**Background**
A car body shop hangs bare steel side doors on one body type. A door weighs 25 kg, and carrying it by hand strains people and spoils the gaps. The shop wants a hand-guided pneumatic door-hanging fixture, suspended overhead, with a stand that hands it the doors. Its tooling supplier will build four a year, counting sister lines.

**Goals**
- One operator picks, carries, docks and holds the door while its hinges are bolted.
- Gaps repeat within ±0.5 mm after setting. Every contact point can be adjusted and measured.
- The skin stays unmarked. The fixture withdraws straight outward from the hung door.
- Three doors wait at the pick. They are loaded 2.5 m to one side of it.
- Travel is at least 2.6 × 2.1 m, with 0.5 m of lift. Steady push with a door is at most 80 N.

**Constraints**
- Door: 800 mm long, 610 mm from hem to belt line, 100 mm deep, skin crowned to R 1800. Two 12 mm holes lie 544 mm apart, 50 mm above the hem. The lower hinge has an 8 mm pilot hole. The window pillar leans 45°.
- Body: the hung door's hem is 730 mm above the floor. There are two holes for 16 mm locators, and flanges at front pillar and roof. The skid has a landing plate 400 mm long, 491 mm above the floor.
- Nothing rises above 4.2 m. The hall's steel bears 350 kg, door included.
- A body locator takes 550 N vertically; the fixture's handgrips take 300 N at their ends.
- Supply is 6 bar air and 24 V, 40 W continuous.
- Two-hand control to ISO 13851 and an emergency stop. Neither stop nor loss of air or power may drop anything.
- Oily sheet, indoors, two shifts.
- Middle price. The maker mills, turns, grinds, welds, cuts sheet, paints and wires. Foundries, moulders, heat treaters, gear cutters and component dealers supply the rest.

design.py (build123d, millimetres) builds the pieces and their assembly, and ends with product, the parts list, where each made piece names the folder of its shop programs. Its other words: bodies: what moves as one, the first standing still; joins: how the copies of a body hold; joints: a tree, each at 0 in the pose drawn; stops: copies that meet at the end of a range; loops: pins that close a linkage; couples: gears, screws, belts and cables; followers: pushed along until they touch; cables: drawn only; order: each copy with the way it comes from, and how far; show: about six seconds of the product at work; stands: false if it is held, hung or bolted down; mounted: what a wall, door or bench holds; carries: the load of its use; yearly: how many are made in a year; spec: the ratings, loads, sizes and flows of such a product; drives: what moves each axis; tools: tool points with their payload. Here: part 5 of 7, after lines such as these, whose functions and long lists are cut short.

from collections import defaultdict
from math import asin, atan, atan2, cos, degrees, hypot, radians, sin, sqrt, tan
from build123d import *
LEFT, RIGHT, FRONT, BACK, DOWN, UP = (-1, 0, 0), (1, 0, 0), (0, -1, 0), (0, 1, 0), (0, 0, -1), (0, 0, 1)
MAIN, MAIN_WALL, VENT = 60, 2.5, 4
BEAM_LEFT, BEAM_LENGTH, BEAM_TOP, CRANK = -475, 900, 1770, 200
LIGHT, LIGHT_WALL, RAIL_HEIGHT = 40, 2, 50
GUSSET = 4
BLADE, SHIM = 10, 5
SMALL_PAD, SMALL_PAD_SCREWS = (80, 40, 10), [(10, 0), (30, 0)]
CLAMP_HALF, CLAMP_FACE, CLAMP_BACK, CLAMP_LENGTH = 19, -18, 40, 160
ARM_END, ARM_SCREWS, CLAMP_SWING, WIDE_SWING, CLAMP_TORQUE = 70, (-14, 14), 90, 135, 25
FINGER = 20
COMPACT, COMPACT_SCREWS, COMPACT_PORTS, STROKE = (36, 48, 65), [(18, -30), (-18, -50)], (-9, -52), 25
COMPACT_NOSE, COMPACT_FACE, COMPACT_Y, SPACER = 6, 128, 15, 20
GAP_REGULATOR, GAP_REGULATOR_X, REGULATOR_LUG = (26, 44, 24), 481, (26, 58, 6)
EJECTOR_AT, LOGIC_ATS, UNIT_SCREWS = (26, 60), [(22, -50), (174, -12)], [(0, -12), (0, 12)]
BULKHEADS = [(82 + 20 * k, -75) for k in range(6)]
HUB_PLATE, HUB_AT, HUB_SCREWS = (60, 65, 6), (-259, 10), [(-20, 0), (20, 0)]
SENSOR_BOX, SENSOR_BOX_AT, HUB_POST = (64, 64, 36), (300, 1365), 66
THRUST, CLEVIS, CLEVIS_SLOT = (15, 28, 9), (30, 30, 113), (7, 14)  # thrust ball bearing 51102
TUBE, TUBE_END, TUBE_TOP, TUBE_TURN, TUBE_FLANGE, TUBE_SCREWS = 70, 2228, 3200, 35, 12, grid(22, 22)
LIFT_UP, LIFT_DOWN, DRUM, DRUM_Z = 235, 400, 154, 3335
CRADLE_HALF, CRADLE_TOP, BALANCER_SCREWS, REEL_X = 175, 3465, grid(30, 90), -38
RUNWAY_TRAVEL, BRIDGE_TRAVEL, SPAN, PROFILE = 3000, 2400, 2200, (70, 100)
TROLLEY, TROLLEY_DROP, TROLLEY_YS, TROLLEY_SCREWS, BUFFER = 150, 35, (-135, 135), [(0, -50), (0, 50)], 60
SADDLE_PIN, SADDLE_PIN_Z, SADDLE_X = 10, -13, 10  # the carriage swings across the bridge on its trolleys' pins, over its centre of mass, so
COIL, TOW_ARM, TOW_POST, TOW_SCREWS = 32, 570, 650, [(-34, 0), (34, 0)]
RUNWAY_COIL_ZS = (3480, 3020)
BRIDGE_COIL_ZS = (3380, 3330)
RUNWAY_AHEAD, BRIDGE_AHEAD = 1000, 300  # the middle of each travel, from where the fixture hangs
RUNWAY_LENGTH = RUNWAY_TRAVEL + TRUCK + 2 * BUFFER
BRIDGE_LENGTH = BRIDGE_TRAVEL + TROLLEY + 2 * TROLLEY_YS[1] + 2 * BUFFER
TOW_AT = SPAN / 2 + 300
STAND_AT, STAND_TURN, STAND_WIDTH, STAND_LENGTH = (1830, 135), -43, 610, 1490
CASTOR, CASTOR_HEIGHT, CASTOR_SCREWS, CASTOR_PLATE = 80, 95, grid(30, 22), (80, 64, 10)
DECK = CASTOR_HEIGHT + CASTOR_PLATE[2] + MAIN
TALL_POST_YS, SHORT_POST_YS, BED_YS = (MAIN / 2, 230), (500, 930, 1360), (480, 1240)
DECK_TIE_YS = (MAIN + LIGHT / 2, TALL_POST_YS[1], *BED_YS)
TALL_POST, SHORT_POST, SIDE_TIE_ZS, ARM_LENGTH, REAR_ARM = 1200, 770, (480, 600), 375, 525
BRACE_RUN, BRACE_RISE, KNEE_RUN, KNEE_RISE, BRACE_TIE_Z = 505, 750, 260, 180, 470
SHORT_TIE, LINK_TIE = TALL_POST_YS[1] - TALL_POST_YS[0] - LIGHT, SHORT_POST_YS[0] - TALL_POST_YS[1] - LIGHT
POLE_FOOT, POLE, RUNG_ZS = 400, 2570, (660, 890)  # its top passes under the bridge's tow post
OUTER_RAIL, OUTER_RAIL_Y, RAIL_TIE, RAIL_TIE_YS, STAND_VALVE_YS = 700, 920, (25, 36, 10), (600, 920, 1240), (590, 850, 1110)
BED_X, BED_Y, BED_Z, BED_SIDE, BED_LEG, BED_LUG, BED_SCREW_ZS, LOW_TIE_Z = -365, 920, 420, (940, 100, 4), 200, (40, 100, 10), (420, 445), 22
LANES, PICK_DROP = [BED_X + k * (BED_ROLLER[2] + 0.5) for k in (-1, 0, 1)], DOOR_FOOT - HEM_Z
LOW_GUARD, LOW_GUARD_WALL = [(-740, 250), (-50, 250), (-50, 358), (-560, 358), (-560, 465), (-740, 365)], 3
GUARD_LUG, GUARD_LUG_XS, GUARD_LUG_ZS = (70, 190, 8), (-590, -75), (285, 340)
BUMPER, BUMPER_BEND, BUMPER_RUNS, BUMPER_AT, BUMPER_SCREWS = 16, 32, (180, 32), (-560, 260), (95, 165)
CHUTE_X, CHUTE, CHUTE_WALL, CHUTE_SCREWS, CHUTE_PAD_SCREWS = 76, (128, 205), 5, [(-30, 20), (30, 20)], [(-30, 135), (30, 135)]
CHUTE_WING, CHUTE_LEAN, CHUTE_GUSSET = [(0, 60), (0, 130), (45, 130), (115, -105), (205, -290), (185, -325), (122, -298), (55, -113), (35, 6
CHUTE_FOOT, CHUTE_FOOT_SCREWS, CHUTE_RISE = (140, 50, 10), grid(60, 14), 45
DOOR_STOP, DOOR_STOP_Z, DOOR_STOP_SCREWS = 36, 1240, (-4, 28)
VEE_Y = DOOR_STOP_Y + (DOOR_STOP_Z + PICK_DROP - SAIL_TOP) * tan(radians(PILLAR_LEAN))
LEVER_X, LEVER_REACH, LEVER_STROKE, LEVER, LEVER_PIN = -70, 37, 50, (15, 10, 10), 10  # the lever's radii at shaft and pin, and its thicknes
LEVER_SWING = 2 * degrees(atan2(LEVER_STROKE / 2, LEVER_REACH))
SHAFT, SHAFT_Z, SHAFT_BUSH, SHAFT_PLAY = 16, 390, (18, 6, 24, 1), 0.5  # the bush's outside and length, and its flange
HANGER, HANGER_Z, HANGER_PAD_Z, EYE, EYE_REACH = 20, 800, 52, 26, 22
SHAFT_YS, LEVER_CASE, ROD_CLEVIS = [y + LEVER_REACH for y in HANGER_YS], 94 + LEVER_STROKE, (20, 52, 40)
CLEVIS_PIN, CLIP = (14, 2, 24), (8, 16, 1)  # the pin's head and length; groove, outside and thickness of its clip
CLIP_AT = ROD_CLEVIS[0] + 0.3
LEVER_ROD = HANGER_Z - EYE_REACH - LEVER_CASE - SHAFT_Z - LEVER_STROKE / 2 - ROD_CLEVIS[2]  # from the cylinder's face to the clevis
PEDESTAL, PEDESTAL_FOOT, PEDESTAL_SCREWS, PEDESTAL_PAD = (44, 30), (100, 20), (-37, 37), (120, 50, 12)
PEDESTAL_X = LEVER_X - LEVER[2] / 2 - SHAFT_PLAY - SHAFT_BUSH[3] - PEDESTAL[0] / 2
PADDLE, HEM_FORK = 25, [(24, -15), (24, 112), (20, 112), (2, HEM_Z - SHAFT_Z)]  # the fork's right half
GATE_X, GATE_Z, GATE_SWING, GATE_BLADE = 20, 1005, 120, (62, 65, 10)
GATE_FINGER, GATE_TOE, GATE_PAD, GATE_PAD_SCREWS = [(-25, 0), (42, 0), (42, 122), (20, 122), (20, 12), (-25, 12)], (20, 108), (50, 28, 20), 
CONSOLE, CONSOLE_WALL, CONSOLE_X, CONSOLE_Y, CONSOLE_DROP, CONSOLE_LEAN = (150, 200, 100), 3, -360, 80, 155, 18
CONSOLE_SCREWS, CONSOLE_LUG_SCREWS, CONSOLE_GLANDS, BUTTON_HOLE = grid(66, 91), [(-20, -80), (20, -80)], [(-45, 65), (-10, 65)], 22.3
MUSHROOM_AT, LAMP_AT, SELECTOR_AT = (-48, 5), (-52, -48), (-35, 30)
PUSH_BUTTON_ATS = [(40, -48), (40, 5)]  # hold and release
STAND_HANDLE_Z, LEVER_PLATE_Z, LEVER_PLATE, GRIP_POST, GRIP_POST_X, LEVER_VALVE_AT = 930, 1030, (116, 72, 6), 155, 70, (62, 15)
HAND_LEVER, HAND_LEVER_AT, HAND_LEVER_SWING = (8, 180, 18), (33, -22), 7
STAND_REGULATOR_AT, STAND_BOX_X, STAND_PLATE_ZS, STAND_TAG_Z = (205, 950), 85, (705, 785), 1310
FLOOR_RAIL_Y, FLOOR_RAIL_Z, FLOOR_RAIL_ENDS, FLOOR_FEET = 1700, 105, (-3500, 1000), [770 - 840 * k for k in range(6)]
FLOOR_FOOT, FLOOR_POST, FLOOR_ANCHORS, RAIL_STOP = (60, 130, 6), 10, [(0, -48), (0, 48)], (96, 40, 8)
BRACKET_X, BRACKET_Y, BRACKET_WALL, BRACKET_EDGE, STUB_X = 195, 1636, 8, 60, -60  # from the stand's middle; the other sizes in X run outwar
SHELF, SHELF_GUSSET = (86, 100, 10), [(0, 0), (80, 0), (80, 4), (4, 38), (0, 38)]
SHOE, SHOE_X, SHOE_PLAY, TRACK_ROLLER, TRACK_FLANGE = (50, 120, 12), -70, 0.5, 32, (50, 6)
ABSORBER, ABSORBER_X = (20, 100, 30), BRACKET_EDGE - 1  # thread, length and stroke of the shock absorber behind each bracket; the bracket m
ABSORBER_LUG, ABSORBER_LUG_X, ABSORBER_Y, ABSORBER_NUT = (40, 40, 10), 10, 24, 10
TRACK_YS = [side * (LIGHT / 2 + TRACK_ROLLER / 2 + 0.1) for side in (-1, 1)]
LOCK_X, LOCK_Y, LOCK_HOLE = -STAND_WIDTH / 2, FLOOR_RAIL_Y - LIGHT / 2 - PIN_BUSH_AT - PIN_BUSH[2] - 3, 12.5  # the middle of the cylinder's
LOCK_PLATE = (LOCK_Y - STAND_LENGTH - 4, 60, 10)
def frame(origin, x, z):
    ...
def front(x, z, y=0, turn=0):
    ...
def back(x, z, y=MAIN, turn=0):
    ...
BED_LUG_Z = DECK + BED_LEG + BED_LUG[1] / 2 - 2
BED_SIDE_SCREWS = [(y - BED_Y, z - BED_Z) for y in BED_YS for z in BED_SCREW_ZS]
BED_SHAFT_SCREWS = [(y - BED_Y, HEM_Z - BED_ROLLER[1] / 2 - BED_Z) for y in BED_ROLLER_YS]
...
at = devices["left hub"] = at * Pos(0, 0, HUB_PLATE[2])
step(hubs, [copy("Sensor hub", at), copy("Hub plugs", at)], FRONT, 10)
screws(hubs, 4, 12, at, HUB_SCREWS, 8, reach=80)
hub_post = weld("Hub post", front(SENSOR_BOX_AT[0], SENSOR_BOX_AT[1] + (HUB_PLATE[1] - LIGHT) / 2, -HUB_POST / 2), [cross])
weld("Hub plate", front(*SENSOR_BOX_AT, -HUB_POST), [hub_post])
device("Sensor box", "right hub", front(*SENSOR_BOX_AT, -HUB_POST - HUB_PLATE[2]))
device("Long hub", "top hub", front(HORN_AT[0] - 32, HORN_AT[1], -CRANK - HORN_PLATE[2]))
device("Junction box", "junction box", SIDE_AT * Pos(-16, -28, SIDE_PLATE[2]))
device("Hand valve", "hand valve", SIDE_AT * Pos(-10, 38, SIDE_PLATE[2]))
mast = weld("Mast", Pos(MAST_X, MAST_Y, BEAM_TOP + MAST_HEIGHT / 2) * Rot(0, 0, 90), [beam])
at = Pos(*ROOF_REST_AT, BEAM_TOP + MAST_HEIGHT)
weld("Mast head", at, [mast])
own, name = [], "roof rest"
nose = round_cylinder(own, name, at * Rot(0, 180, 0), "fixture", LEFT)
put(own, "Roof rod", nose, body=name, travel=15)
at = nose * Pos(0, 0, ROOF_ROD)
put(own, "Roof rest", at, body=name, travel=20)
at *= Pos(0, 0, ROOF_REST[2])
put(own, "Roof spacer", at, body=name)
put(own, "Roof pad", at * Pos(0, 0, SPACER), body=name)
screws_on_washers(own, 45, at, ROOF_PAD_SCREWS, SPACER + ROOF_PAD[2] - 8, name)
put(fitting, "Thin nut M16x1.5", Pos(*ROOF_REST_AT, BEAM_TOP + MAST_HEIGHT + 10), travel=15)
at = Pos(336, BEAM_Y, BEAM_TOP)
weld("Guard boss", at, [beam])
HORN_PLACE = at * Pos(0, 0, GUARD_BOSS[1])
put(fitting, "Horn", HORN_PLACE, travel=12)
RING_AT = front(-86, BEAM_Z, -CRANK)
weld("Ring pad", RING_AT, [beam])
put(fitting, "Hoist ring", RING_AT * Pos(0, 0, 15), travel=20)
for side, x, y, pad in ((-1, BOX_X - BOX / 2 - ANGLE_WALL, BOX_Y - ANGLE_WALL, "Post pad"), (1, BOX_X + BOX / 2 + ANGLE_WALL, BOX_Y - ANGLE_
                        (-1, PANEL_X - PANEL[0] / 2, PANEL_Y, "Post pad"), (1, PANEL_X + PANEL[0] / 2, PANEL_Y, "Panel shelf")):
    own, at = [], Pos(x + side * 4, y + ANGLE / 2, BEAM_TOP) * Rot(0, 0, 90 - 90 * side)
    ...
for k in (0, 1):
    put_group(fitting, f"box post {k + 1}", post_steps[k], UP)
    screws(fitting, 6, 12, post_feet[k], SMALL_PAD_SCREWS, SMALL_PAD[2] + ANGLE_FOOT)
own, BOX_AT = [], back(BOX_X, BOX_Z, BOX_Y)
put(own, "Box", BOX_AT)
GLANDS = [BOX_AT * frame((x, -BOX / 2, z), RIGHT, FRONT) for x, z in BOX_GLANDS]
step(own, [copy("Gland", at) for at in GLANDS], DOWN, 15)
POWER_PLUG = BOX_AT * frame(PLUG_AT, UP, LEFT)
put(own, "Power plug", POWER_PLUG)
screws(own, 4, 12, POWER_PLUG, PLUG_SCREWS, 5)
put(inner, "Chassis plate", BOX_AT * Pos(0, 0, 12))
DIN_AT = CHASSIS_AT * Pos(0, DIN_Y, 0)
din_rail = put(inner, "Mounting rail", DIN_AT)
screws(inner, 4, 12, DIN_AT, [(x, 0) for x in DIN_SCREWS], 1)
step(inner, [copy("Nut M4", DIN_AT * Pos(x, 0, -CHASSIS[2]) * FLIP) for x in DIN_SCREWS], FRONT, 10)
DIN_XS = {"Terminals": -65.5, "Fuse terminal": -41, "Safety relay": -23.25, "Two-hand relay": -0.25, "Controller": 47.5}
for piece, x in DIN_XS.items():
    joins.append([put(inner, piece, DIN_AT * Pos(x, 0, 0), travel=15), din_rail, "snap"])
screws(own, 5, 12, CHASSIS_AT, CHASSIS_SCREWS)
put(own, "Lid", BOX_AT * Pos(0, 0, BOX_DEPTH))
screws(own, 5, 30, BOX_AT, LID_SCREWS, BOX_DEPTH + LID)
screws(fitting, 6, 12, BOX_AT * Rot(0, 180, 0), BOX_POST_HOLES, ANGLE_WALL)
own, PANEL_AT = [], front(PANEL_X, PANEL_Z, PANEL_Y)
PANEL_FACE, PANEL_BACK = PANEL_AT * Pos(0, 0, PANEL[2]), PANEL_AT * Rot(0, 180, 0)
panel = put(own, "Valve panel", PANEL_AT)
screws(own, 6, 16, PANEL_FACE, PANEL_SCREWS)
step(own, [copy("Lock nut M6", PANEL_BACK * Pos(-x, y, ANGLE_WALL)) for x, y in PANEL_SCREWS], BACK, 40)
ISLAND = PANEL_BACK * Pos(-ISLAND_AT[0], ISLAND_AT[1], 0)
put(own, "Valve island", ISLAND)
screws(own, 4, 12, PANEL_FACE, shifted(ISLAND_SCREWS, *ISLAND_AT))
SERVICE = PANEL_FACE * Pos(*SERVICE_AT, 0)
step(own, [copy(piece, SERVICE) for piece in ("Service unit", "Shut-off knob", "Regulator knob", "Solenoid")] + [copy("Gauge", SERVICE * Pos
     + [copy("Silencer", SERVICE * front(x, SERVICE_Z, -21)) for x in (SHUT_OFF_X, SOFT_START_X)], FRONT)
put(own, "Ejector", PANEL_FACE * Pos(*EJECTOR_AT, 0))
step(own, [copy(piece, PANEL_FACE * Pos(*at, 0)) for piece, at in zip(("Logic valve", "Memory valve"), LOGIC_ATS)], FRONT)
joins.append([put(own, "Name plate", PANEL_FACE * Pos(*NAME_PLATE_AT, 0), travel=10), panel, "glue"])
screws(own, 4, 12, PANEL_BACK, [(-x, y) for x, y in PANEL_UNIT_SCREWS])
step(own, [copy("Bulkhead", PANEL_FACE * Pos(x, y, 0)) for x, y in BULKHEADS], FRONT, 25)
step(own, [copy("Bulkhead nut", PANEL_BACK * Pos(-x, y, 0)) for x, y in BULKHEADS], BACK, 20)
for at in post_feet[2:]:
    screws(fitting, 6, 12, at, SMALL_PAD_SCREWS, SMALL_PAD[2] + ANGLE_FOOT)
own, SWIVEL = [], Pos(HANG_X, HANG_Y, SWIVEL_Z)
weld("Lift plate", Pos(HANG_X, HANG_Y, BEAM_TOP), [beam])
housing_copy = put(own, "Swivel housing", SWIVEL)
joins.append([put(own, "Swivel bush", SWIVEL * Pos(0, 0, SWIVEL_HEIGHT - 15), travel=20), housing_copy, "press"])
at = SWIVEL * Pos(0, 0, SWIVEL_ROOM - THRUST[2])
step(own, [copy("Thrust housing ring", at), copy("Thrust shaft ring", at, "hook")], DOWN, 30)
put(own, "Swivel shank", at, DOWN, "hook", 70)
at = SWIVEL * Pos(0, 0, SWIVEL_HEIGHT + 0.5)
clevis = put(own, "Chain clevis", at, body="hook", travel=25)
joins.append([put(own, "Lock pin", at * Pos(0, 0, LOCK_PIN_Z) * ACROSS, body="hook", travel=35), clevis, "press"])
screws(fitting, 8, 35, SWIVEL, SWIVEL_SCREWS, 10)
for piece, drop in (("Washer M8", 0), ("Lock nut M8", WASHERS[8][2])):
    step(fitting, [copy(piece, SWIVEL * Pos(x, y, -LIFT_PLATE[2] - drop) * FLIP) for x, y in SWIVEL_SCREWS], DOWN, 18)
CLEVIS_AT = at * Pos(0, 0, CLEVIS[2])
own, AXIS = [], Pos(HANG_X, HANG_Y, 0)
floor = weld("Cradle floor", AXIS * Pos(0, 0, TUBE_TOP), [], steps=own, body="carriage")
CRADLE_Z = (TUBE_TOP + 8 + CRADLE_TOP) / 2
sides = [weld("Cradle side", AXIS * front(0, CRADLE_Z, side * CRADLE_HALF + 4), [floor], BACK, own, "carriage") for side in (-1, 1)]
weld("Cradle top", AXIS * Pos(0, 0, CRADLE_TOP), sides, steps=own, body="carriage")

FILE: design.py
TUBE_AT = AXIS * Pos(0, 0, TUBE_END) * Rot(0, 0, TUBE_TURN)
chain_tube = weld("Chain tube", TUBE_AT * Pos(0, 0, (TUBE_TOP - TUBE_END) / 2), [floor], DOWN, own, "carriage")
weld("Tube flange", TUBE_AT * FLIP, [chain_tube], steps=own, body="carriage")
put(own, "Chain guide", TUBE_AT * FLIP * Pos(0, 0, TUBE_FLANGE), body="carriage")
screws_on_washers(own, 30, TUBE_AT * FLIP, TUBE_SCREWS, TUBE_FLANGE + 20, "carriage")
DRUM_AT = AXIS * Pos(DRUM / 2, 0, DRUM_Z)
step(own, [copy("Balancer", DRUM_AT, "carriage"), copy("Balancer drum", DRUM_AT, "drum")], RIGHT, 260)
screws(own, 10, 25, DRUM_AT, BALANCER_SCREWS, BALANCER_TOP + 10, "carriage")
REEL_AT = AXIS * front(REEL_X, CRADLE_Z, -CRADLE_HALF - 4)
put(own, "Fall arrester", REEL_AT, body="carriage")
screws(own, 8, 20, REEL_AT, HUB_SCREWS, 12, "carriage")
BRIDGE_AT = AXIS * Pos(SADDLE_X, BRIDGE_AHEAD, CRADLE_TOP + 10 + TROLLEY_DROP) * Rot(0, 0, 90)
RUNWAYS = [AXIS * Pos(SADDLE_X + RUNWAY_AHEAD, BRIDGE_AHEAD + side * SPAN / 2, CRADLE_TOP + 10 + 2 * TROLLEY_DROP + PROFILE[1]) for side in (-1, 1)]


def trolley(steps, at):
    name = copy("Trolley", at, "trolleys")
    step(steps, [name, copy("Trolley saddle", at, "carriage")], UP)
    screws(steps, 8, 20, at, TROLLEY_SCREWS, 10 - TROLLEY_DROP, "carriage")
    return name


def end_truck(steps, at, piece):
    name = put(steps, piece, at, body="bridge")
    screws(steps, 8, 25, at, TROLLEY_SCREWS, 10 - TROLLEY_DROP, "bridge")
    return name


def end_stops(steps, rail, length, body):
    names = []
    for turn in (0, 180):
        at = rail * Rot(0, 0, turn) * Pos(-length / 2, 0, 0)
        names.append(put(steps, "End stop", at, LEFT, body, BUFFER + 10))
        screws(steps, 8, 80, at * front(20, 44, -PROFILE[0] / 2), [(0, 0)], body=body)
        put(steps, "Lock nut M8", at * back(20, 44, PROFILE[0] / 2), body=body, travel=15)
    return names


carriage_trolleys = [trolley(own, BRIDGE_AT * Pos(y - BRIDGE_AHEAD, 0, 0)) for y in TROLLEY_YS]
bridge_steps = []
put(bridge_steps, "Bridge rail", BRIDGE_AT, body="bridge")
put_group(bridge_steps, "carriage", own, FRONT, BRIDGE_LENGTH / 2)
bridge_stops = end_stops(bridge_steps, BRIDGE_AT, BRIDGE_LENGTH, "bridge")
own, at = [], BRIDGE_AT * Pos(TOW_AT, 0, PROFILE[1])
tow = weld("Tow plate", at, [], steps=own, body="bridge")
tow = weld("Tow arm", at * front(0, 8 + LIGHT / 2, 20 - TOW_ARM / 2), [tow], BACK, own, "bridge")
TOW_FOOT = at * Pos(0, 20 - TOW_ARM - LIGHT / 2, 8 + LIGHT - TOW_POST)
tow = weld("Tow post", TOW_FOOT * Pos(0, 0, TOW_POST / 2), [tow], FRONT, own, "bridge")
weld("Light cap", TOW_FOOT * FLIP, [tow], steps=own, body="bridge")
put_group(bridge_steps, "tow arm", own, UP)
screws(bridge_steps, 8, 20, at, TOW_SCREWS, 8, "bridge")
bridge_trolleys = [end_truck(bridge_steps, at * Pos(-RUNWAY_AHEAD, 0, 0), piece) for at, piece in zip(RUNWAYS, ("End truck", "Floating truck"))]
step(order, [copy("Runway rail", at, "runway") for at in RUNWAYS], UP)
put_group(order, "bridge", bridge_steps, LEFT, RUNWAY_LENGTH / 2)
runway_stops = [end_stops(order, at, RUNWAY_LENGTH, "runway") for at in RUNWAYS]
put(order, "Chain", CLEVIS_AT, DOWN, "hook", 560)
put_group(order, "fixture", welding + hubs + risers + fitting, DOWN, 60)
put(order, "Load pin", CLEVIS_AT * front(0, 0, -CLEVIS[1] / 2), body="hook", travel=50)
put(order, "Lock nut M8", CLEVIS_AT * back(0, 0, CLEVIS[1] / 2), body="hook", travel=20)

ROPE_EXIT = AXIS * Pos(0, 0, DRUM_Z - 75)
main_axes, joints = joints, []
# The runway has its whole travel once the carriage has drawn the fixture clear of the stand
joint("runway", "slide", "runway", "bridge", RUNWAYS[0] * Pos(-RUNWAY_AHEAD, 0, 44), RIGHT, (RUNWAY_AHEAD - RUNWAY_TRAVEL / 2, RUNWAY_AHEAD + RUNWAY_TRAVEL / 2), after={"bridge": -300})
joint("bridge", "slide", "bridge", "trolleys", BRIDGE_AT * Pos(-BRIDGE_AHEAD, 0, 44), RIGHT, (BRIDGE_AHEAD - BRIDGE_TRAVEL / 2, BRIDGE_AHEAD + BRIDGE_TRAVEL / 2))
joint("sway", "hinge", "trolleys", "carriage", BRIDGE_AT * Pos(TROLLEY_YS[0] - BRIDGE_AHEAD, 0, SADDLE_PIN_Z), RIGHT, slack=True)
DRUM_STEP = radians(DRUM / 2)  # rope paid out for a degree
joint("lift drum", "hinge", "carriage", "drum", DRUM_AT, FRONT, (-LIFT_UP / DRUM_STEP, LIFT_DOWN / DRUM_STEP))
joint("lift", "cord", "carriage", "hook", ROPE_EXIT, DOWN, (-LIFT_UP, LIFT_DOWN))
joint("swivel", "hinge", "hook", "fixture", SWIVEL, UP, (-180, 180))  # turned by hand as far as the conduit lets it; a stop would only twist the chain
joints += main_axes
for k, end in enumerate((-1, 1)):
    stops.append({"joint": "runway", "at": RUNWAY_AHEAD + end * RUNWAY_TRAVEL / 2, "between": [bridge_trolleys[0], runway_stops[0][k]]})
    stops.append({"joint": "bridge", "at": BRIDGE_AHEAD + end * BRIDGE_TRAVEL / 2, "between": [carriage_trolleys[k], bridge_stops[k]]})
drives.insert(0, {"joint": "lift drum", "by": ["Balancer-1", "Balancer drum-1"], "rated": 2.5 * DRUM / 2, "peak": 2.5 * DRUM / 2, "speed": round(250 / DRUM_STEP), "brake": True})

# Floor rail and door stand
STAND_PLACE, stand_steps, stand_fitting, HALF = Pos(*STAND_AT, 0) * Rot(0, 0, STAND_TURN), [], [], LIGHT / 2
LENGTHWISE, DECK_Z = Rot(-90, 0, 0), DECK - HALF


def member(piece, at, to, way=UP, travel=60):
    """A welded piece of the stand; at and way are in the stand's axes."""
    name = copy(piece, STAND_PLACE * at, "stand")
    step(stand_steps, [name], heading(STAND_PLACE, way), travel)
    joins.extend([name, other, "weld"] for other in to)
    return name


def stand_part(piece, at, way=UP, travel=40, body="stand"):
    return put(stand_fitting, piece, STAND_PLACE * at, way, body, travel)


def stand_screws(size, length, at, points, z=0):
    screws(stand_fitting, size, length, STAND_PLACE * at, points, z, "stand")


def stand_device(piece, at, on, way):
    """A device on its welded plate; its place is given back."""
    member("Hub plate", at, on, way)
    at *= Pos(0, 0, HUB_PLATE[2])
    stand_part(piece, at)
    stand_screws(4, 12, at, HUB_SCREWS, 8)
    return STAND_PLACE * at


def castor(at):
    wheel, name = STAND_PLACE * at * front(0, CASTOR / 2 - CASTOR_HEIGHT), f"castor {len(places['Castor fork']) + 1}"
    step(stand_fitting, [copy("Castor fork", STAND_PLACE * at, "stand"), copy("Castor wheel", wheel, name)], heading(STAND_PLACE, BACK), 90)
    joint(name, "hinge", "stand", name, wheel, UP)
    stand_screws(6, 12, at * FLIP, CASTOR_SCREWS, 3)


def absorber(at, bracket, rail_stop):
    """Two nuts hold it in a lug on the bracket; Z runs outward from the wheel."""
    lug, face, name = at * Pos(0, 0, ABSORBER_LUG_X), STAND_PLACE * at * Pos(0, 0, ABSORBER_X), f"absorber {len(places['Absorber case']) + 1}"
    member("Absorber lug", lug, [bracket], BACK)
    pair = [copy("Absorber case", face, "stand"), copy("Absorber rod", face, name)]
    step(stand_fitting, pair, heading(face), ABSORBER[1])
    stand_part("Thin nut M20x1.5", lug * FLIP, travel=ABSORBER[1] + ABSORBER_LUG_X - ABSORBER_X + 3)
    stand_part("Thin nut M20x1.5", lug * Pos(0, 0, ABSORBER_LUG[2]), travel=ABSORBER[1])
    joint(name, "slide", "stand", name, face, UP, (-ABSORBER[2], 0))
    stops.extend({"joint": name, "at": end, "between": pair} for end in (-ABSORBER[2], 0))
    followers.append({"joint": name, "between": [pair[1], rail_stop], "toward": 1})


own, RAIL_AT = [], STAND_PLACE * Pos(FLOOR_RAIL_X, FLOOR_RAIL_Y, FLOOR_RAIL_Z)
floor_rail = weld("Floor rail", RAIL_AT * frame((0, 0, 0), DOWN, RIGHT), [], steps=own, body="runway")
floor_feet = []
for x in FLOOR_FEET:
    at = STAND_PLACE * Pos(x, FLOOR_RAIL_Y, 0)
    post = weld("Floor post", at * front(0, FLOOR_FOOT[2], FLOOR_POST / 2), [floor_rail], steps=own, body="runway")
    floor_feet.append(weld("Floor foot", at, [post], BACK, own, "runway", 80))
rail_stops = [weld("Rail stop", RAIL_AT * frame((x - FLOOR_RAIL_X, HALF - RAIL_STOP[0] / 2, 0), (0, side, 0), (side, 0, 0)), [floor_rail], steps=own, body="runway")
              for x, side in zip(FLOOR_RAIL_ENDS, (-1, 1))]
put_group(order, "floor rail", own, UP)
SHUTTLE = [end - LOCK_X - side * (BRACKET_X + BRACKET_EDGE) for end, side in zip(FLOOR_RAIL_ENDS, (-1, 1))]
joint("shuttle", "slide", "runway", "stand", STAND_PLACE * Pos(LOCK_X, FLOOR_RAIL_Y, FLOOR_RAIL_Z), RIGHT, SHUTTLE, after={"stand lock": -STROKE})

# Its deck, with two castors under the near end and two guide brackets on the far one
near_end = member("Deck end", Pos(-STAND_WIDTH / 2, MAIN / 2, DECK - MAIN / 2) * ACROSS, [])
deck_rails = [member("Deck rail", Pos(x, STAND_LENGTH / 2, DECK_Z) * LENGTHWISE, [near_end]) for x in (-HALF, HALF - STAND_WIDTH)]
far_end = member("Deck end", Pos(-STAND_WIDTH / 2, STAND_LENGTH - MAIN / 2, DECK - MAIN / 2) * ACROSS, deck_rails)
ties = {y: member("Deck tie", Pos(-STAND_WIDTH / 2, y, DECK_Z) * ACROSS, deck_rails) for y in DECK_TIE_YS}

member("Deck stub", Pos(-STAND_WIDTH / 2, sum(DECK_TIE_YS[:2]) / 2, DECK_Z) * LENGTHWISE, [ties[y] for y in DECK_TIE_YS[:2]])
SHOES = []
for side, x, limit, rail_stop in zip((-1, 1), (-STAND_WIDTH, 0), SHUTTLE, rail_stops):
    outward = (side, 0, 0)
    for end, y in ((near_end, MAIN / 2), (far_end, STAND_LENGTH - MAIN / 2)):
        member("Main cap", frame((x, y, DECK - MAIN / 2), UP, outward), [end], outward)
    at = Pos(x - side * 48, MAIN / 2, CASTOR_HEIGHT)
    member("Castor plate", at, [near_end], DOWN)
    castor(at)
    x = LOCK_X + side * BRACKET_X
    stub = member("Bracket stub", Pos(x + side * STUB_X, (STAND_LENGTH + BRACKET_Y - BRACKET_WALL) / 2, DECK - MAIN / 2) * LENGTHWISE, [far_end], BACK)
    bracket = member("Guide bracket", frame((x, BRACKET_Y - BRACKET_WALL * (side < 0), 0), outward, (0, -side, 0)), [stub], BACK)
    stops.append({"joint": "shuttle", "at": limit, "between": [bracket, rail_stop]})
    at = Pos(x, FLOOR_RAIL_Y, FLOOR_RAIL_Z + HALF + CASTOR_HEIGHT)
    shelf = member("Castor shelf", at, [bracket], BACK)
    member("Shelf gusset", at * frame((side * 10 - GUSSET / 2, BRACKET_Y - FLOOR_RAIL_Y, SHELF[2]), BACK, RIGHT), [shelf, bracket], BACK)
    castor(at)
    at = Pos(x + side * SHOE_X, FLOOR_RAIL_Y, FLOOR_RAIL_Z + HALF + SHOE_PLAY)
    member("Shoe", at, [bracket], BACK)
    SHOES.append((side, STAND_PLACE * at))
    absorber(frame((x, BRACKET_Y + ABSORBER_Y, FLOOR_RAIL_Z), BACK, outward), bracket, rail_stop)
at = frame((LOCK_X, LOCK_Y, FLOOR_RAIL_Z), UP, BACK)
lock_plate = member("Lock plate", at * frame((COMPACT[0] / 2 + SPACER + LOCK_PLATE[2], 0, 0), UP, LEFT), [far_end], BACK)
pin_guide(stand_fitting, STAND_PLACE * at, "stand", lock_plate, 0)
compact_cylinder(stand_fitting, "stand lock", STAND_PLACE * at, "stand", 65, "Round pin", STROKE)

# Its side, top frame and pole
tall_posts = [member("Tall post", Pos(-HALF, y, DECK + TALL_POST / 2) * Rot(0, 0, -90), [on]) for y, on in zip(TALL_POST_YS, (near_end, deck_rails[0]))]
short_posts = [member("Short post", Pos(-HALF, y, DECK + SHORT_POST / 2) * Rot(0, 0, -90), [deck_rails[0]]) for y in SHORT_POST_YS]
FRONT_Y, FAR_Y, SIDE_RAIL_Z, OUTER_RAIL_X = TALL_POST_YS[0], SHORT_POST_YS[-1], DECK + SHORT_POST + HALF, RAIL_TIE[0] + HALF
side_rail = member("Side rail", Pos(-HALF, (TALL_POST_YS[1] + FAR_Y) / 2 + HALF, SIDE_RAIL_Z) * LENGTHWISE, [tall_posts[1], *short_posts], RIGHT)
member("Light cap", back(-HALF, SIDE_RAIL_Z, FAR_Y + HALF), [side_rail], BACK)
rail_ties = [member("Rail tie", front(RAIL_TIE[0] / 2, SIDE_RAIL_Z, y + RAIL_TIE[2] / 2), [side_rail], RIGHT) for y in RAIL_TIE_YS]
outer_rail = member("Outer rail", Pos(OUTER_RAIL_X, OUTER_RAIL_Y, SIDE_RAIL_Z) * LENGTHWISE, rail_ties, RIGHT)
for side in (-1, 1):
    member("Light cap", frame((OUTER_RAIL_X, OUTER_RAIL_Y + side * OUTER_RAIL / 2, SIDE_RAIL_Z), UP, (0, side, 0)), [outer_rail], UP)
for k, z in enumerate(SIDE_TIE_ZS[::-1]):
    member("Side tie", Pos(-HALF, sum(SHORT_POST_YS[k:k + 2]) / 2, z) * LENGTHWISE, short_posts[k:k + 2], RIGHT)
member("Link tie", Pos(-HALF, (TALL_POST_YS[1] + SHORT_POST_YS[0]) / 2, SIDE_TIE_ZS[0]) * LENGTHWISE, [tall_posts[1], short_posts[0]], RIGHT)
member("Knee brace", Pos(-LIGHT - KNEE_RISE, TALL_POST_YS[1], DECK) * Rot(0, degrees(atan2(KNEE_RISE, KNEE_RUN)), 0), [ties[TALL_POST_YS[1]], tall_posts[1]], BACK)
for z in (SIDE_TIE_ZS[0], SIDE_RAIL_Z):
    member("Short tie", Pos(-HALF, sum(TALL_POST_YS) / 2, z) * LENGTHWISE, tall_posts, RIGHT)
arm = member("Top arm", Pos(-ARM_LENGTH / 2, FRONT_Y, ARM_Z) * ACROSS, tall_posts[:1])
top_ties = [member("Link tie", Pos(x, (FRONT_Y + REAR_ARM_Y) / 2, ARM_Z) * LENGTHWISE, on) for x, on in ((-HALF, [arm, tall_posts[1]]), (HALF - ARM_LENGTH, [arm]))]
rear_arm = member("Rear arm", Pos(-REAR_ARM / 2, REAR_ARM_Y, ARM_Z) * ACROSS, top_ties)
for on, y, length in ((arm, FRONT_Y, ARM_LENGTH), (rear_arm, REAR_ARM_Y, REAR_ARM)):
    for x, way in ((0, RIGHT), (-length, LEFT)):
        member("Light cap", frame((x, y, ARM_Z), UP, way), [on], way)
long_brace = member("Long brace", Pos(-LIGHT - BRACE_RUN, FRONT_Y, DECK) * Rot(0, degrees(atan2(BRACE_RUN, BRACE_RISE)), 0), [near_end, tall_posts[0]], FRONT)
member("Brace tie", frame((-LIGHT, FRONT_Y, BRACE_TIE_Z), UP, LEFT), [long_brace, tall_posts[0]], FRONT)
member("Knee brace", frame((-LIGHT, FRONT_Y, ARM_Z - HALF - KNEE_RISE), UP, LEFT) * Rot(0, degrees(atan2(KNEE_RISE, KNEE_RUN)), 0), [arm, tall_posts[0]], FRONT)
rungs = [member("Short tie", Pos(SHORT_TIE / 2, FAR_Y, z) * ACROSS, short_posts[-1:], RIGHT) for z in RUNG_ZS]
pole = member("Pole", Pos(SHORT_TIE + HALF, FAR_Y, POLE_FOOT + POLE / 2), rungs, RIGHT)
member("Light cap", Pos(SHORT_TIE + HALF, FAR_Y, POLE_FOOT) * FLIP, [pole], DOWN)

# Its hand lever, regulator, valves, box and console
at = front(-HALF, LEVER_PLATE_Z, FRONT_Y - HALF)
member("Hub plate", at, tall_posts[:1], FRONT)
member("Handle", frame((-HALF, FRONT_Y - HALF, STAND_HANDLE_Z), UP, FRONT), tall_posts[:1], FRONT)
own, at = [], STAND_PLACE * at * Pos(0, 0, HUB_PLATE[2])
lever_plate = weld("Lever plate", at, [], steps=own, body="stand")
post_at = at * frame((GRIP_POST_X, LEVER_PLATE[1] / 2, LEVER_PLATE[2] / 2), RIGHT, BACK)
grip_post = weld("Grip post", post_at, [lever_plate], steps=own, body="stand")
joins.append([put(own, "Hand grip", post_at * Pos(0, 0, GRIP_POST), body="stand", travel=120), grip_post, "press"])
LEVER_VALVE = at * Pos(*LEVER_VALVE_AT, LEVER_PLATE[2])
pivot = LEVER_VALVE * Pos(*HAND_LEVER_AT, 4) * Rot(0, 0, -HAND_LEVER_SWING)
pair = [copy("Lever valve", LEVER_VALVE, "stand"), copy("Hand lever", pivot, "hand lever")]
step(own, pair, heading(at))
joint("hand lever", "hinge", "stand", "hand lever", pivot, UP, (0, HAND_LEVER_SWING), holds_by="hand")
stops += [{"joint": "hand lever", "at": end, "between": pair} for end in (0, HAND_LEVER_SWING)]
screws(own, 4, 12, LEVER_VALVE, HUB_SCREWS, 8, "stand", 20)
put_group(stand_fitting, "hand lever", own, heading(at), 20)
screws(stand_fitting, 4, 12, at, HUB_SCREWS, LEVER_PLATE[2], "stand")
at = frame((0, *STAND_REGULATOR_AT), BACK, RIGHT)
member("Hub plate", at, tall_posts[1:], RIGHT)
STAND_REGULATOR = STAND_PLACE * at * Pos(0, 0, HUB_PLATE[2])
step(stand_fitting, [copy(piece, STAND_REGULATOR, "stand") for piece in ("Stand regulator", "Stand knob")], heading(STAND_PLACE, RIGHT))
screws(stand_fitting, 4, 12, STAND_REGULATOR, HUB_SCREWS, 8, "stand")
STAND_VALVES = [stand_device("Solenoid valve", front(OUTER_RAIL_X, SIDE_RAIL_Z - HALF - HUB_PLATE[1] / 2, y), [outer_rail], RIGHT) for y in STAND_VALVE_YS]
STAND_BOX = stand_device("Stand box", back(STAND_BOX_X, RUNG_ZS[1] - HUB_PLATE[1] / 2, FAR_Y + HALF), rungs[1:], BACK)
for at in [front(-HALF, z, TALL_POST_YS[1] - HALF, 90) for z in STAND_PLATE_ZS] + [frame((0, TALL_POST_YS[1], STAND_TAG_Z), UP, RIGHT)]:
    joins.append([stand_part("Name plate", at, travel=10), tall_posts[1], "glue"])
at = frame((CONSOLE_X, CONSOLE_Y, ARM_Z - HALF), BACK, LEFT) * Rot(CONSOLE_LEAN, 0, 0)
member("Console lug", at * Pos(0, 0, -6), top_ties[1:], DOWN, 20)
CONSOLE_AT = STAND_PLACE * at * Pos(0, CONSOLE_DROP, 0)
CONSOLE_FACE, CONSOLE_TOP = CONSOLE_AT * Pos(0, 0, CONSOLE[2]), CONSOLE_AT * front(*SELECTOR_AT, -CONSOLE[1] / 2)


def panel_part(steps, piece, at):
    put(steps, piece, at, body="stand", travel=BUTTON_TAIL + 2)
    put(steps, "Button nut", at * Pos(0, 0, -CONSOLE_WALL) * FLIP, body="stand", travel=BUTTON_TAIL)


own = []
put(own, "Console box", CONSOLE_AT, body="stand")
step(own, [copy("Gland", CONSOLE_AT * Pos(x, y, 0) * FLIP, "stand") for x, y in CONSOLE_GLANDS], heading(CONSOLE_AT, DOWN), 15)
panel_part(own, "Selector", CONSOLE_TOP)
put_group(stand_fitting, "console box", own, heading(CONSOLE_AT))
screws(stand_fitting, 4, 12, CONSOLE_AT, CONSOLE_LUG_SCREWS, 6, "stand", 100)
own = []
put(own, "Console panel", CONSOLE_FACE * Pos(0, 0, -CONSOLE_WALL), body="stand")
for piece, spot in (("Mushroom button", MUSHROOM_AT), ("Signal lamp", LAMP_AT), *(("Push button", spot) for spot in PUSH_BUTTON_ATS)):
    panel_part(own, piece, CONSOLE_FACE * Pos(*spot, 0))
put_group(stand_fitting, "console panel", own, heading(CONSOLE_AT))
screws(stand_fitting, 4, 12, CONSOLE_FACE, CONSOLE_SCREWS, body="stand")

# Its three guide plates, each with a pad and a door stop
for x in LANES:
    own, shift = [], Pos(x + CHUTE_X, 0, 0)
    pad = shift * Pos(0, REAR_ARM_Y, ARM_Z + HALF)
    member("Arm pad", pad, [rear_arm])
    foot = weld("Chute foot", STAND_PLACE * pad * Pos(0, 0, CHUTE_FOOT[2]), [], steps=own, body="stand")
    at = STAND_PLACE * shift * CHUTE_ROOT
    gusset = weld("Chute gusset", at * frame((BLADE / 2, 0, 0), UP, LEFT), [foot], BACK, own, "stand")
    weld("Chute bracket", at * Rot(CHUTE_LEAN, 0, 0) * Pos(0, 0, -8), [foot, gusset], BACK, own, "stand")
    put_group(stand_fitting, f"chute bracket {len(places['Chute foot'])}", own, UP)
    stand_screws(6, 16, pad, CHUTE_FOOT_SCREWS, 2 * CHUTE_FOOT[2])
for x in LANES:
    own, at = [], STAND_PLACE * Pos(x + CHUTE_X, 0, 0) * CHUTE_AT
    put(own, "Chute", at, body="stand")
    put(own, "Chute pad", at * Pos(0, CHUTE_PAD_SCREWS[0][1], CHUTE_WALL), body="stand")
    screws(own, 6, 20, at * Rot(0, 180, 0), CHUTE_PAD_SCREWS, body="stand")
    put(own, "Door stop", STAND_PLACE * Pos(x, VEE_Y, DOOR_STOP_Z), LEFT, "stand")
    screws(own, 6, 20, at * WING.location, WING_SCREWS, CHUTE_WALL, "stand")
    put_group(stand_fitting, f"chute {len(places['Chute'])}", own, heading(at, DOWN), 40)
    screws(stand_fitting, 6, 12, at * Rot(0, 180, 0), CHUTE_SCREWS, body="stand")

# The two portals of its bed, and the lugs of the low guard behind the near one
for y in BED_YS:
    legs = [member("Bed leg", Pos(BED_X + side * (BED_TIE - LIGHT) / 2, y, DECK + BED_LEG / 2), [ties[y]]) for side in (-1, 1)]
    if y == BED_YS[0]:
        member("Low tie", Pos(BED_X, y, LOW_TIE_Z) * ACROSS, legs, FRONT)
    tie = member("Bed tie", Pos(BED_X, y, DECK + BED_LEG + HALF) * ACROSS, legs)
    for side in (-1, 1):
        member("Bed lug", frame((BED_X + side * BED_TIE / 2, y, BED_LUG_Z), (0, side, 0), (side, 0, 0)), [tie], (side, 0, 0))
GUARD_Y = BED_YS[0] + HALF + LOW_GUARD_WALL
for x, on in zip(GUARD_LUG_XS, (deck_rails[1], short_posts[0])):
    member("Guard lug", front(x, DECK, GUARD_Y + GUARD_LUG[2]), [on], BACK)
BED_FACES = [frame((BED_X + side * BED_WIDTH / 2, BED_Y, BED_Z), (0, side, 0), (side, 0, 0)) for side in (-1, 1)]


def bed_screws(side, points):
    """From outside, through the outer side (-1) or the inner one."""
    stand_screws(8, 16, BED_FACES[side > 0], [(side * y, z) for y, z in points], BED_SIDE[2])


def bush(steps, at, into):
    joins.append([put(steps, "Shaft bush", at, body="stand", travel=10), into, "press"])


def cross_pin(steps, at, body, into):
    joins.append([put(steps, "Lock pin", at, body=body, travel=35), into, "press"])


stand_part("Bed side", BED_FACES[1], RIGHT, BED_SIDE[0] + 200)
bed_screws(1, BED_SIDE_SCREWS)

# The side mechanism: each cylinder with its hanger, lever and shaft, and the gate
SHAFTS = [STAND_PLACE * frame((0, y, SHAFT_Z), BACK, RIGHT) * Rot(0, 0, -LEVER_SWING) for y in SHAFT_YS]
for word, shaft_at, y, post in zip(("fork", "pawl"), SHAFTS, SHAFT_YS, short_posts[1:]):
    name, case, rod, own = f"{word} shaft", f"{word} cylinder", f"{word} rod", []
    base = Pos(PEDESTAL_X, y, DECK)
    member("Pedestal pad", base * Pos(0, 0, -PEDESTAL_PAD[2]), deck_rails[:1], LEFT)
    pedestal = put(own, "Pedestal", STAND_PLACE * base * front(0, 0, PEDESTAL[1] / 2), body="stand")
    for side in (-1, 1):
        bush(own, shaft_at * Pos(0, 0, PEDESTAL_X) * Rot(90 - 90 * side, 0, 0) * Pos(0, 0, PEDESTAL[0] / 2), pedestal)
    put_group(stand_fitting, f"{word} pedestal", own, heading(STAND_PLACE, FRONT), 60)
    stand_screws(8, 35, base, [(x, 0) for x in PEDESTAL_SCREWS], PEDESTAL_FOOT[1])
    put(stand_fitting, "Washer M16", shaft_at * Pos(0, 0, SHAFT_WASHER_X), DOWN, name, 10)
    own = []
    shaft = put(own, "Lever shaft", shaft_at, body=name)
    for x in LANES if word == "fork" else LANES[:2]:
        at = shaft_at * Pos(0, 0, x)
        if word == "fork":
            put(own, "Hem fork", at * frame((PADDLE / 2, 0, 0), UP, LEFT), RIGHT, name, SHAFT_ENDS[1] - x + 30)
        else:
            put(own, "Pawl", at * Pos(0, 0, -PADDLE / 2), UP, name, SHAFT_ENDS[1] - x + 30)
        cross_pin(own, at * ACROSS, name, shaft)
    put_group(stand_fitting, name, own, heading(shaft_at, DOWN), 130)
    cross_pin(stand_fitting, shaft_at * Pos(0, 0, SHAFT_PIN_XS[-1]) * ACROSS, name, shaft)
    put(stand_fitting, "Lever", shaft_at * Pos(0, 0, LEVER_X - LEVER[2] / 2), body=name, travel=LEVER[2] + 3)
    cross_pin(stand_fitting, shaft_at * Pos(0, 0, LEVER_X) * LENGTHWISE, name, shaft)
    joint(name, "hinge", "stand", name, shaft_at * Pos(0, 0, PEDESTAL_X), UP)
    eye = STAND_PLACE * frame((LEVER_X, y - LEVER_REACH, HANGER_Z), RIGHT, DOWN)
    at, own = eye * Pos(0, 0, EYE_REACH + LEVER_CASE), []
    joint(case, "hinge", "stand", case, eye, RIGHT)
    pair = cylinder(own, rod, "Lever", at, case, UP, 480, limits=(0, LEVER_STROKE))
    stops += [{"joint": rod, "at": end, "between": list(pair)} for end in (0, LEVER_STROKE)]
    put(own, "Thin nut M10x1.25", at * Pos(0, 0, LEVER_ROD - 5), body=rod, travel=25)
    put(own, "Rod clevis", at * Pos(0, 0, LEVER_ROD), body=rod, travel=20)
    elbows(own, rod, [at * frame(start, RIGHT, BACK) for start in LEVER_TAPS[0][3]], case, "Large elbow")
    mouths[rod].append([case, point(at, (0, -22, -70)), heading(at, FRONT)])
    hanger_at = eye * frame((0, -HANGER / 2, 0), RIGHT, BACK)
    hanger = put(own, "Hanger", hanger_at, BACK, "stand")
    dowels(own, LEVER_PIN, 60, eye * frame((30, 0, 0), UP, LEFT), [(0, 0)], hanger, "stand")
    member("Distributor pad", front(-HALF, HANGER_Z + HANGER_PAD_Z, y - LEVER_REACH + HANGER / 2 + SMALL_PAD[2], 90), [post], FRONT)
    stand_fitting += [{"group": case, "steps": own}, {"put": ["@" + case], "path": [heading(STAND_PLACE, move) for move in ((0, -60, 0), (-50, 0, 0), (0, 0, 1300))]}]
    screws_on_washers(stand_fitting, 30, hanger_at, HANGER_SCREWS, HANGER, "stand")
    at *= Pos(0, 0, LEVER_ROD + ROD_CLEVIS[2])
    pin_at = at * frame((-ROD_CLEVIS[0] / 2, 0, 0), DOWN, RIGHT)
    pin = put(stand_fitting, "Clevis pin", pin_at, DOWN, rod, CLEVIS_PIN[2] + 3)
    joins.append([put(stand_fitting, "Clevis clip", pin_at * Pos(0, 0, CLIP_AT), LEFT, rod, 20), pin, "snap"])
    loops.append({"between": [rod, name], "at": point(at), "axis": heading(at, RIGHT)})
at = frame((GATE_X, FAR_Y - HALF, GATE_Z), RIGHT, BACK)
blade = member("Gate blade", at, [short_posts[-1], rungs[1]], (1, 0, 1))
at = STAND_PLACE * frame((GATE_X, FAR_Y - HALF - CLAMP_HALF, GATE_Z), FRONT, UP)
own, arm = [], dowelled_clamp(stand_fitting, "gate", at, blade, -1, "stand", 1, closed=CLAMP_SWING - GATE_SWING, swing=GATE_SWING)
put(own, "Gate finger", arm * frame((0, -FINGER / 2, ARM_END), LEFT, BACK), body="gate")
at = arm * frame((-GATE_TOE[0], 0, ARM_END + GATE_TOE[1]), BACK, RIGHT)
put(own, "Gate pad", at, body="gate")
screws(own, 4, 20, at, GATE_PAD_SCREWS, GATE_PAD[2] - 8, "gate")
put_group(stand_fitting, "gate finger", own, heading(arm), 20)
screws(stand_fitting, 6, 20, arm, [(x, 0) for x in ARM_SCREWS], ARM_END + 12, "gate", 2)

# The bed's outer side, its rollers and the low guard
own, at = [], BED_FACES[1] * Pos(0, 0, -BED_WIDTH)
outer_side = put(own, "Bed side", STAND_PLACE * at * Pos(0, 0, -BED_SIDE[2]), body="stand")
for shaft_at in SHAFTS:
    bush(own, shaft_at * Pos(0, 0, BED_X - BED_WIDTH / 2 - BED_SIDE[2]) * FLIP, outer_side)
put_group(stand_fitting, "outer bed side", own, heading(STAND_PLACE, LEFT), 200)
bed_screws(-1, BED_SIDE_SCREWS)
for k, (y, z) in enumerate(BED_SHAFT_SCREWS):
    own, axle = [], STAND_PLACE * at * Pos(y, z, 0)
    put(own, "Bed shaft", axle, body="stand")
    for lane, (piece, start, way) in enumerate((("Edge roller", Pos(0, 0, 0.5), UP), ("Bed roller", Pos(0, 0, EDGE_ROLLER + 1), UP), ("Edge roller", Pos(0, 0, BED_WIDTH - 0.5) * FLIP, DOWN))):
        name, roller = f"bed roller {3 * k + lane + 1}", axle * start
        put(own, piece, roller, way, name, BED_WIDTH + 10)
        joint(name, "hinge", "stand", name, roller * Pos(0, 0, 50), UP)
    put_group(stand_fitting, f"bed axle {k + 1}", own, UP, 150)
for side in (-1, 1):
    bed_screws(side, BED_SHAFT_SCREWS)
own, at = [], STAND_PLACE * front(0, 0, GUARD_Y)
put(own, "Low guard", at, body="stand")
put(own, "Bumper", STAND_PLACE * frame((BUMPER_AT[0], GUARD_Y - LOW_GUARD_WALL - BUMPER / 2, BUMPER_AT[1]), BACK, LEFT), UP, "stand")
screws(own, 6, 16, at * Rot(0, 180, 0), [(-x, z) for x, z in BUMPER_HOLES], body="stand")
put_group(stand_fitting, "low guard", own, heading(STAND_PLACE, LEFT), 700)
screws(stand_fitting, 6, 12, at, LOW_GUARD_SCREWS, LOW_GUARD_WALL, "stand")
put_group(order, "stand", stand_steps + stand_fitting, heading(STAND_PLACE, FRONT), 300)
for side, at in SHOES:
    order.append({"put": [copy("Track roller", at * Pos(0, y, 0), "stand") for y in TRACK_YS], "path": [[0, 0, -35], heading(STAND_PLACE, (-60 * side, 0, 0))]})
    step(order, [copy("Lock nut M12", at * Pos(0, y, SHOE[2]), "stand") for y in TRACK_YS], UP, 35)

# ---------------------------------------------------------------- tubes and cables
# Air, 6 bar from the hall: coiled hose along runway and bridge, balancer, conduit, inlet block, shut-off, filter-regulator, soft-start valve, island.
#   The island's twelve impulse valves work roof slide, roof clamp and roof rest (through the bulkheads); pins, belt hooks, hem catches, sill clamps with pillar clamp,
#   gap slide and pushers (right bundle, with the vacuum); setting slide, hinge arm and hinge probe (left bundle). The bundles' cores are 4 mm tubes; five coupling blocks
#   share them out, and a cross bundle takes pins, hooks, catches, sill clamps and vacuum to the left side.
#   A detented memory valve holds the balancer at "loaded" or "empty". The AND valve sets it when the pins are out and the belt hooks closed; only the air that draws
#   the pins back resets it. It is fed before the soft-start valve, like the ejector and the balancer's control air: a stop, a loss of 24 V or a leaking cup
#   leaves it as it is, and the load stays balanced. The hand valve is fed after the soft-start valve, so a stop halts the lift. If the hall's air fails, the balancer's brake holds.
#   The ejector sucks while its valves have no current, so the cups hold through a stop. When the pins are drawn back, the controller shuts it and blows the cups off.
# 24 V, 4 A from the station's cabinet, beside the air: plug, 4 A fuse, terminals. Controller 5 W, island 10 W, soft-start valve 2 W, ejector 3 W, horn 2 W, sensors 8 W, relays 4 W.
#   End switches: left hub (with the thumb switch), sensor box and top hub through glands 1 to 3 to the controller; outrigger and trigger through junction box, gland 4 and terminals.
#   Stop and reset buttons: gland 5 to the safety relay. It latches on, and feeds the soft-start valve and the two-hand relay until a stop; the toggles stay locked without air.
#   Palm buttons: gland 5 to the two-hand relay, which feeds only the island's coils. A stroke needs both hands; let go, the valves stay as they are and the air stays on.
#   Seating switches: the two on the door's sail through the junction box, and the one on the roof through gland 6, to the controller, which then frees hooks and body clamps.
#   Island, ejector and horn: panel cable from the plug, in the conduit.
# Lines that run on inside the conduit or a bundle end at its mouth, and a cable of several cores is one line
HOSE, LEAD, FEED_HOSE, SIGNAL = "black rubber", "#3a3c44 plastic", "#2f6fd0 plastic", "#e0702a plastic"
cables = []


def mouth(at, local, way, body="fixture"):
    """Where a line leaves a part, and which way."""
    return [body, point(at, local), heading(at, way)]


def cable(diameter, finish, start, *rest):
    """From one mouth to another. A point belongs to the body last named; a mouth on the way is passed in its direction."""
    *way, (last, end, outward) = rest
    body, route = start[0], [start]
    for item in way:
        if isinstance(item, str):
            body = item
        else:
            route.append(item if isinstance(item, list) else [body, list(item)])
    cables.append({"d": diameter, "finish": finish, "through": route + [[last, end, [-v for v in outward]]]})


def port(name, k):
    return mouth(devices[name], (*DISTRIBUTOR_PORTS[k], 25), UP)


def block_end(name, side):
    return mouth(devices[name], (side * 40, 0, 10), (side, 0, 0))


def socket(name, k):
    return mouth(devices[name], (*HUB_SOCKETS[k], 28), UP)


def gap_regulator(side):
    return mouth(GAP_REGULATOR_AT, (6 * side, -GAP_REGULATOR[1] / 2, 12), FRONT)


def top_socket(k):
    return mouth(devices["top hub"], (LONG_HUB_XS[k], -12, 34), UP)


def junction(k):
    return mouth(devices["junction box"], (10 * k - 25, -32, 24), FRONT)


def gland(k):
    return mouth(GLANDS[k], (0, 0, 25), DOWN), mouth(GLANDS[k], (0, 0, -8), DOWN)


def bulkhead(k):
    return mouth(PANEL_FACE * Pos(*BULKHEADS[k], 0), BULKHEAD_MOUTH, FRONT)


def bulkhead_back(k):
    return mouth(PANEL_FACE, (*BULKHEADS[k], -16), DOWN)


def valve(k, row):
    return mouth(ISLAND, (VALVE_XS[k], -53, VALVE_ROWS[row]), FRONT)


def logic(k, side):
    """An inlet on top, or with side 0 the outlet."""
    return mouth(PANEL_FACE * Pos(*LOGIC_ATS[k], 0), (9 * side, 30 if side else -30, 9), BACK if side else FRONT)


def terminal(piece, x, side):
    return mouth(DIN_AT, (DIN_XS[piece] + x, side * DIN_DEVICES[piece][1] / 2, 20), (0, side, 0))


def box_socket(k):
    return mouth(devices["right hub"], (SENSOR_BOX[0] / 2 + 6, *BOX_SOCKETS[k]), RIGHT)


def plug(y, z=0):
    return mouth(BOX_AT, (PLUG_AT[0], PLUG_AT[1] + y, PLUG_AT[2] + z), RIGHT)


def spiral(start, end, heights, turns):
    """A spiral hose with a bonded 24 V cable, which hangs from two mouths; its turns are shared between the two bodies."""
    first, last = [Vector(x + 120 * dx, y + 120 * dy, height) for (_, (x, y, _), (dx, dy, _)), height in zip((start, end), heights)]
    side = Vector(UP).cross(last - first).normalized() * COIL
    count = 4 * turns + 2
    way = [first - side + (last - first + 2 * side) * k / count + side * cos(radians(90 * k)) - Vector(UP) * COIL * sin(radians(90 * k)) for k in range(count + 1)]
    way = [tuple(round(v) for v in at) for at in way]
    cable(8, FEED_HOSE, start, *way[:count // 2], end[0], *way[count // 2:], end)


# Overhead: lift rope, safety rope, supply and conduit
cable(5, "steel", mouth(ROPE_EXIT, (0, 0, 0), DOWN, "carriage"), mouth(CLEVIS_AT, (0, 0, CHAIN_TOP), UP, "hook"))
cable(4, "steel", mouth(REEL_AT, (-66, 0, 25), FRONT, "carriage"), mouth(RING_AT, (0.6 * RING_EYE[0], 0.6 * RING_EYE[1] + 26, 15 + RING_EYE[2]), BACK))
spiral(mouth(RUNWAYS[1], (RUNWAY_LENGTH / 2 - 20, 22, 0), DOWN, "runway"), mouth(TOW_FOOT, (0, -LIGHT / 2, 130), (0, -0.5, -0.87), "bridge"), RUNWAY_COIL_ZS, 32)
spiral(mouth(TOW_FOOT, (-LIGHT / 2, 0, 510), (-0.5, 0, -0.87), "bridge"), mouth(AXIS, (120, CRADLE_HALF + 22, CRADLE_TOP), DOWN, "carriage"), BRIDGE_COIL_ZS, 22)
cable(8, FEED_HOSE, mouth(TOW_FOOT, (-LIGHT / 2, 0, 130), (-0.3, 0, 0.95), "bridge"), *[tuple(point(TOW_FOOT, (-28, 0, z))) for z in (220, 400)],
      mouth(TOW_FOOT, (-LIGHT / 2, 0, 490), (-0.3, 0, -0.95), "bridge"))
CONDUIT = Pos(-150, -166, BEAM_TOP)  # its foot on the beam
cable(28, HOSE, mouth(DRUM_AT, (108, 60, -40), RIGHT, "carriage"), (290, -20, 3180), "hook", (260, -10, 2940), (10, -15, 2760), (-62, -20, 2480), (-58, -22, 2220), "fixture",
      (-15, -25, 2080), (50, -35, 1960), (170, -40, 1898), (300, -40, 1888), (398, -30, 1945), (398, -15, 2055), (305, 0, 2106), (200, 8, 2048), (112, 5, 1958), (40, -45, 1918),
      (-15, -138, 1905), (-105, -166, 1872), mouth(CONDUIT, (0, 0, 0), UP))
cable(10, "#b9bcc4 plastic", mouth(POWER_PLUG, PLUG_MOUTH, FRONT), (-162, -110, 1935), mouth(CONDUIT, (36, 6, 110), (-0.5, 0.4, 0.75)))

# Valve panel
LEFT_BUNDLE, RIGHT_BUNDLE = Pos(110, -118, 1812), Pos(165, -112, 1790)
cable(10, HOSE, mouth(SERVICE, (-124, -53, 30), FRONT), (66, -188, 1901), (-7, -192, 1841), mouth(CONDUIT, (12, -6, 42), RIGHT))
cable(8, HOSE, mouth(SERVICE, (-88, -21, 40), FRONT), (129, -208, 1977), (11, -191, 1834), mouth(CONDUIT, (12, -6, 28), RIGHT))
cable(6, HOSE, mouth(ISLAND, (98, 20, 17), RIGHT), (111, -132, 1826), (66, -122, 1756), (-87, -103, 1654), (-62, 11, 1497), (-149, 39, 1442), (-418, 56, 1437),
      mouth(devices["hand valve"], (10, 18, 16), BACK))
cable(4, HOSE, mouth(devices["hand valve"], (26, 18, 16), BACK), (-432, -2, 1467), (-411, -128, 1720), (-275, -130, 1751), mouth(CONDUIT, (0, 13, 20), BACK))
cable(4, HOSE, mouth(devices["hand valve"], (-6, 18, 16), BACK), (-441, -6, 1455), (-435, -59, 1617), (-383, -132, 1732), mouth(CONDUIT, (0, 13, 12), BACK))
cable(6, HOSE, mouth(SERVICE, (-27, -64, SERVICE_Z), FRONT), (201, -190, 1937), (255, -190, 1895), (310, -194, 1947),
      mouth(PANEL_FACE, (EJECTOR_AT[0] - 7, EJECTOR_AT[1] - 41, 13), FRONT))
cable(8, HOSE, mouth(SERVICE, (90, -8, 52), UP), (316, -249, 2053), (317, -225, 2011), (322, -219, 1997), (338, -210, 1962), (320, -198, 1934), (294, -203, 1908),
      (196, -193, 1882), (162, -160, 1876), (133, -153, 1909), (109, -151, 1948), mouth(ISLAND, (98, 0, 17), RIGHT))
cable(6, HOSE, mouth(PANEL_FACE, (EJECTOR_AT[0] + 7, EJECTOR_AT[1] - 41, 13), FRONT), (341, -191, 1969), (244, -168, 1861), mouth(RIGHT_BUNDLE, (0, 0, 0), RIGHT))
cable(4, SIGNAL, mouth(SERVICE, (SOFT_START_X + 46, 68, 27), BACK), (400, -184, 2174), (418, -159, 2134), (209, -155, 2045), mouth(ISLAND, (90, 35, 55), BACK))
cable(4, LEAD, mouth(PANEL_FACE, (EJECTOR_AT[0] + 10, EJECTOR_AT[1] + 31, 19), BACK), (354, -178, 2129), (328, -162, 2127), (228, -148, 2036), (177, -99, 2021), (155, -81, 2005),
      mouth(ISLAND, (90, 20, 72), UP))
cable(4, LEAD, mouth(HORN_PLACE, (0, 28, 12), BACK), (326, -128, 1814), (298, -136, 1832), (268, -136, 1846), (197, -122, 1911), (172, -94, 1931), (154, -81, 1945),
      mouth(ISLAND, (90, -20, 72), UP))
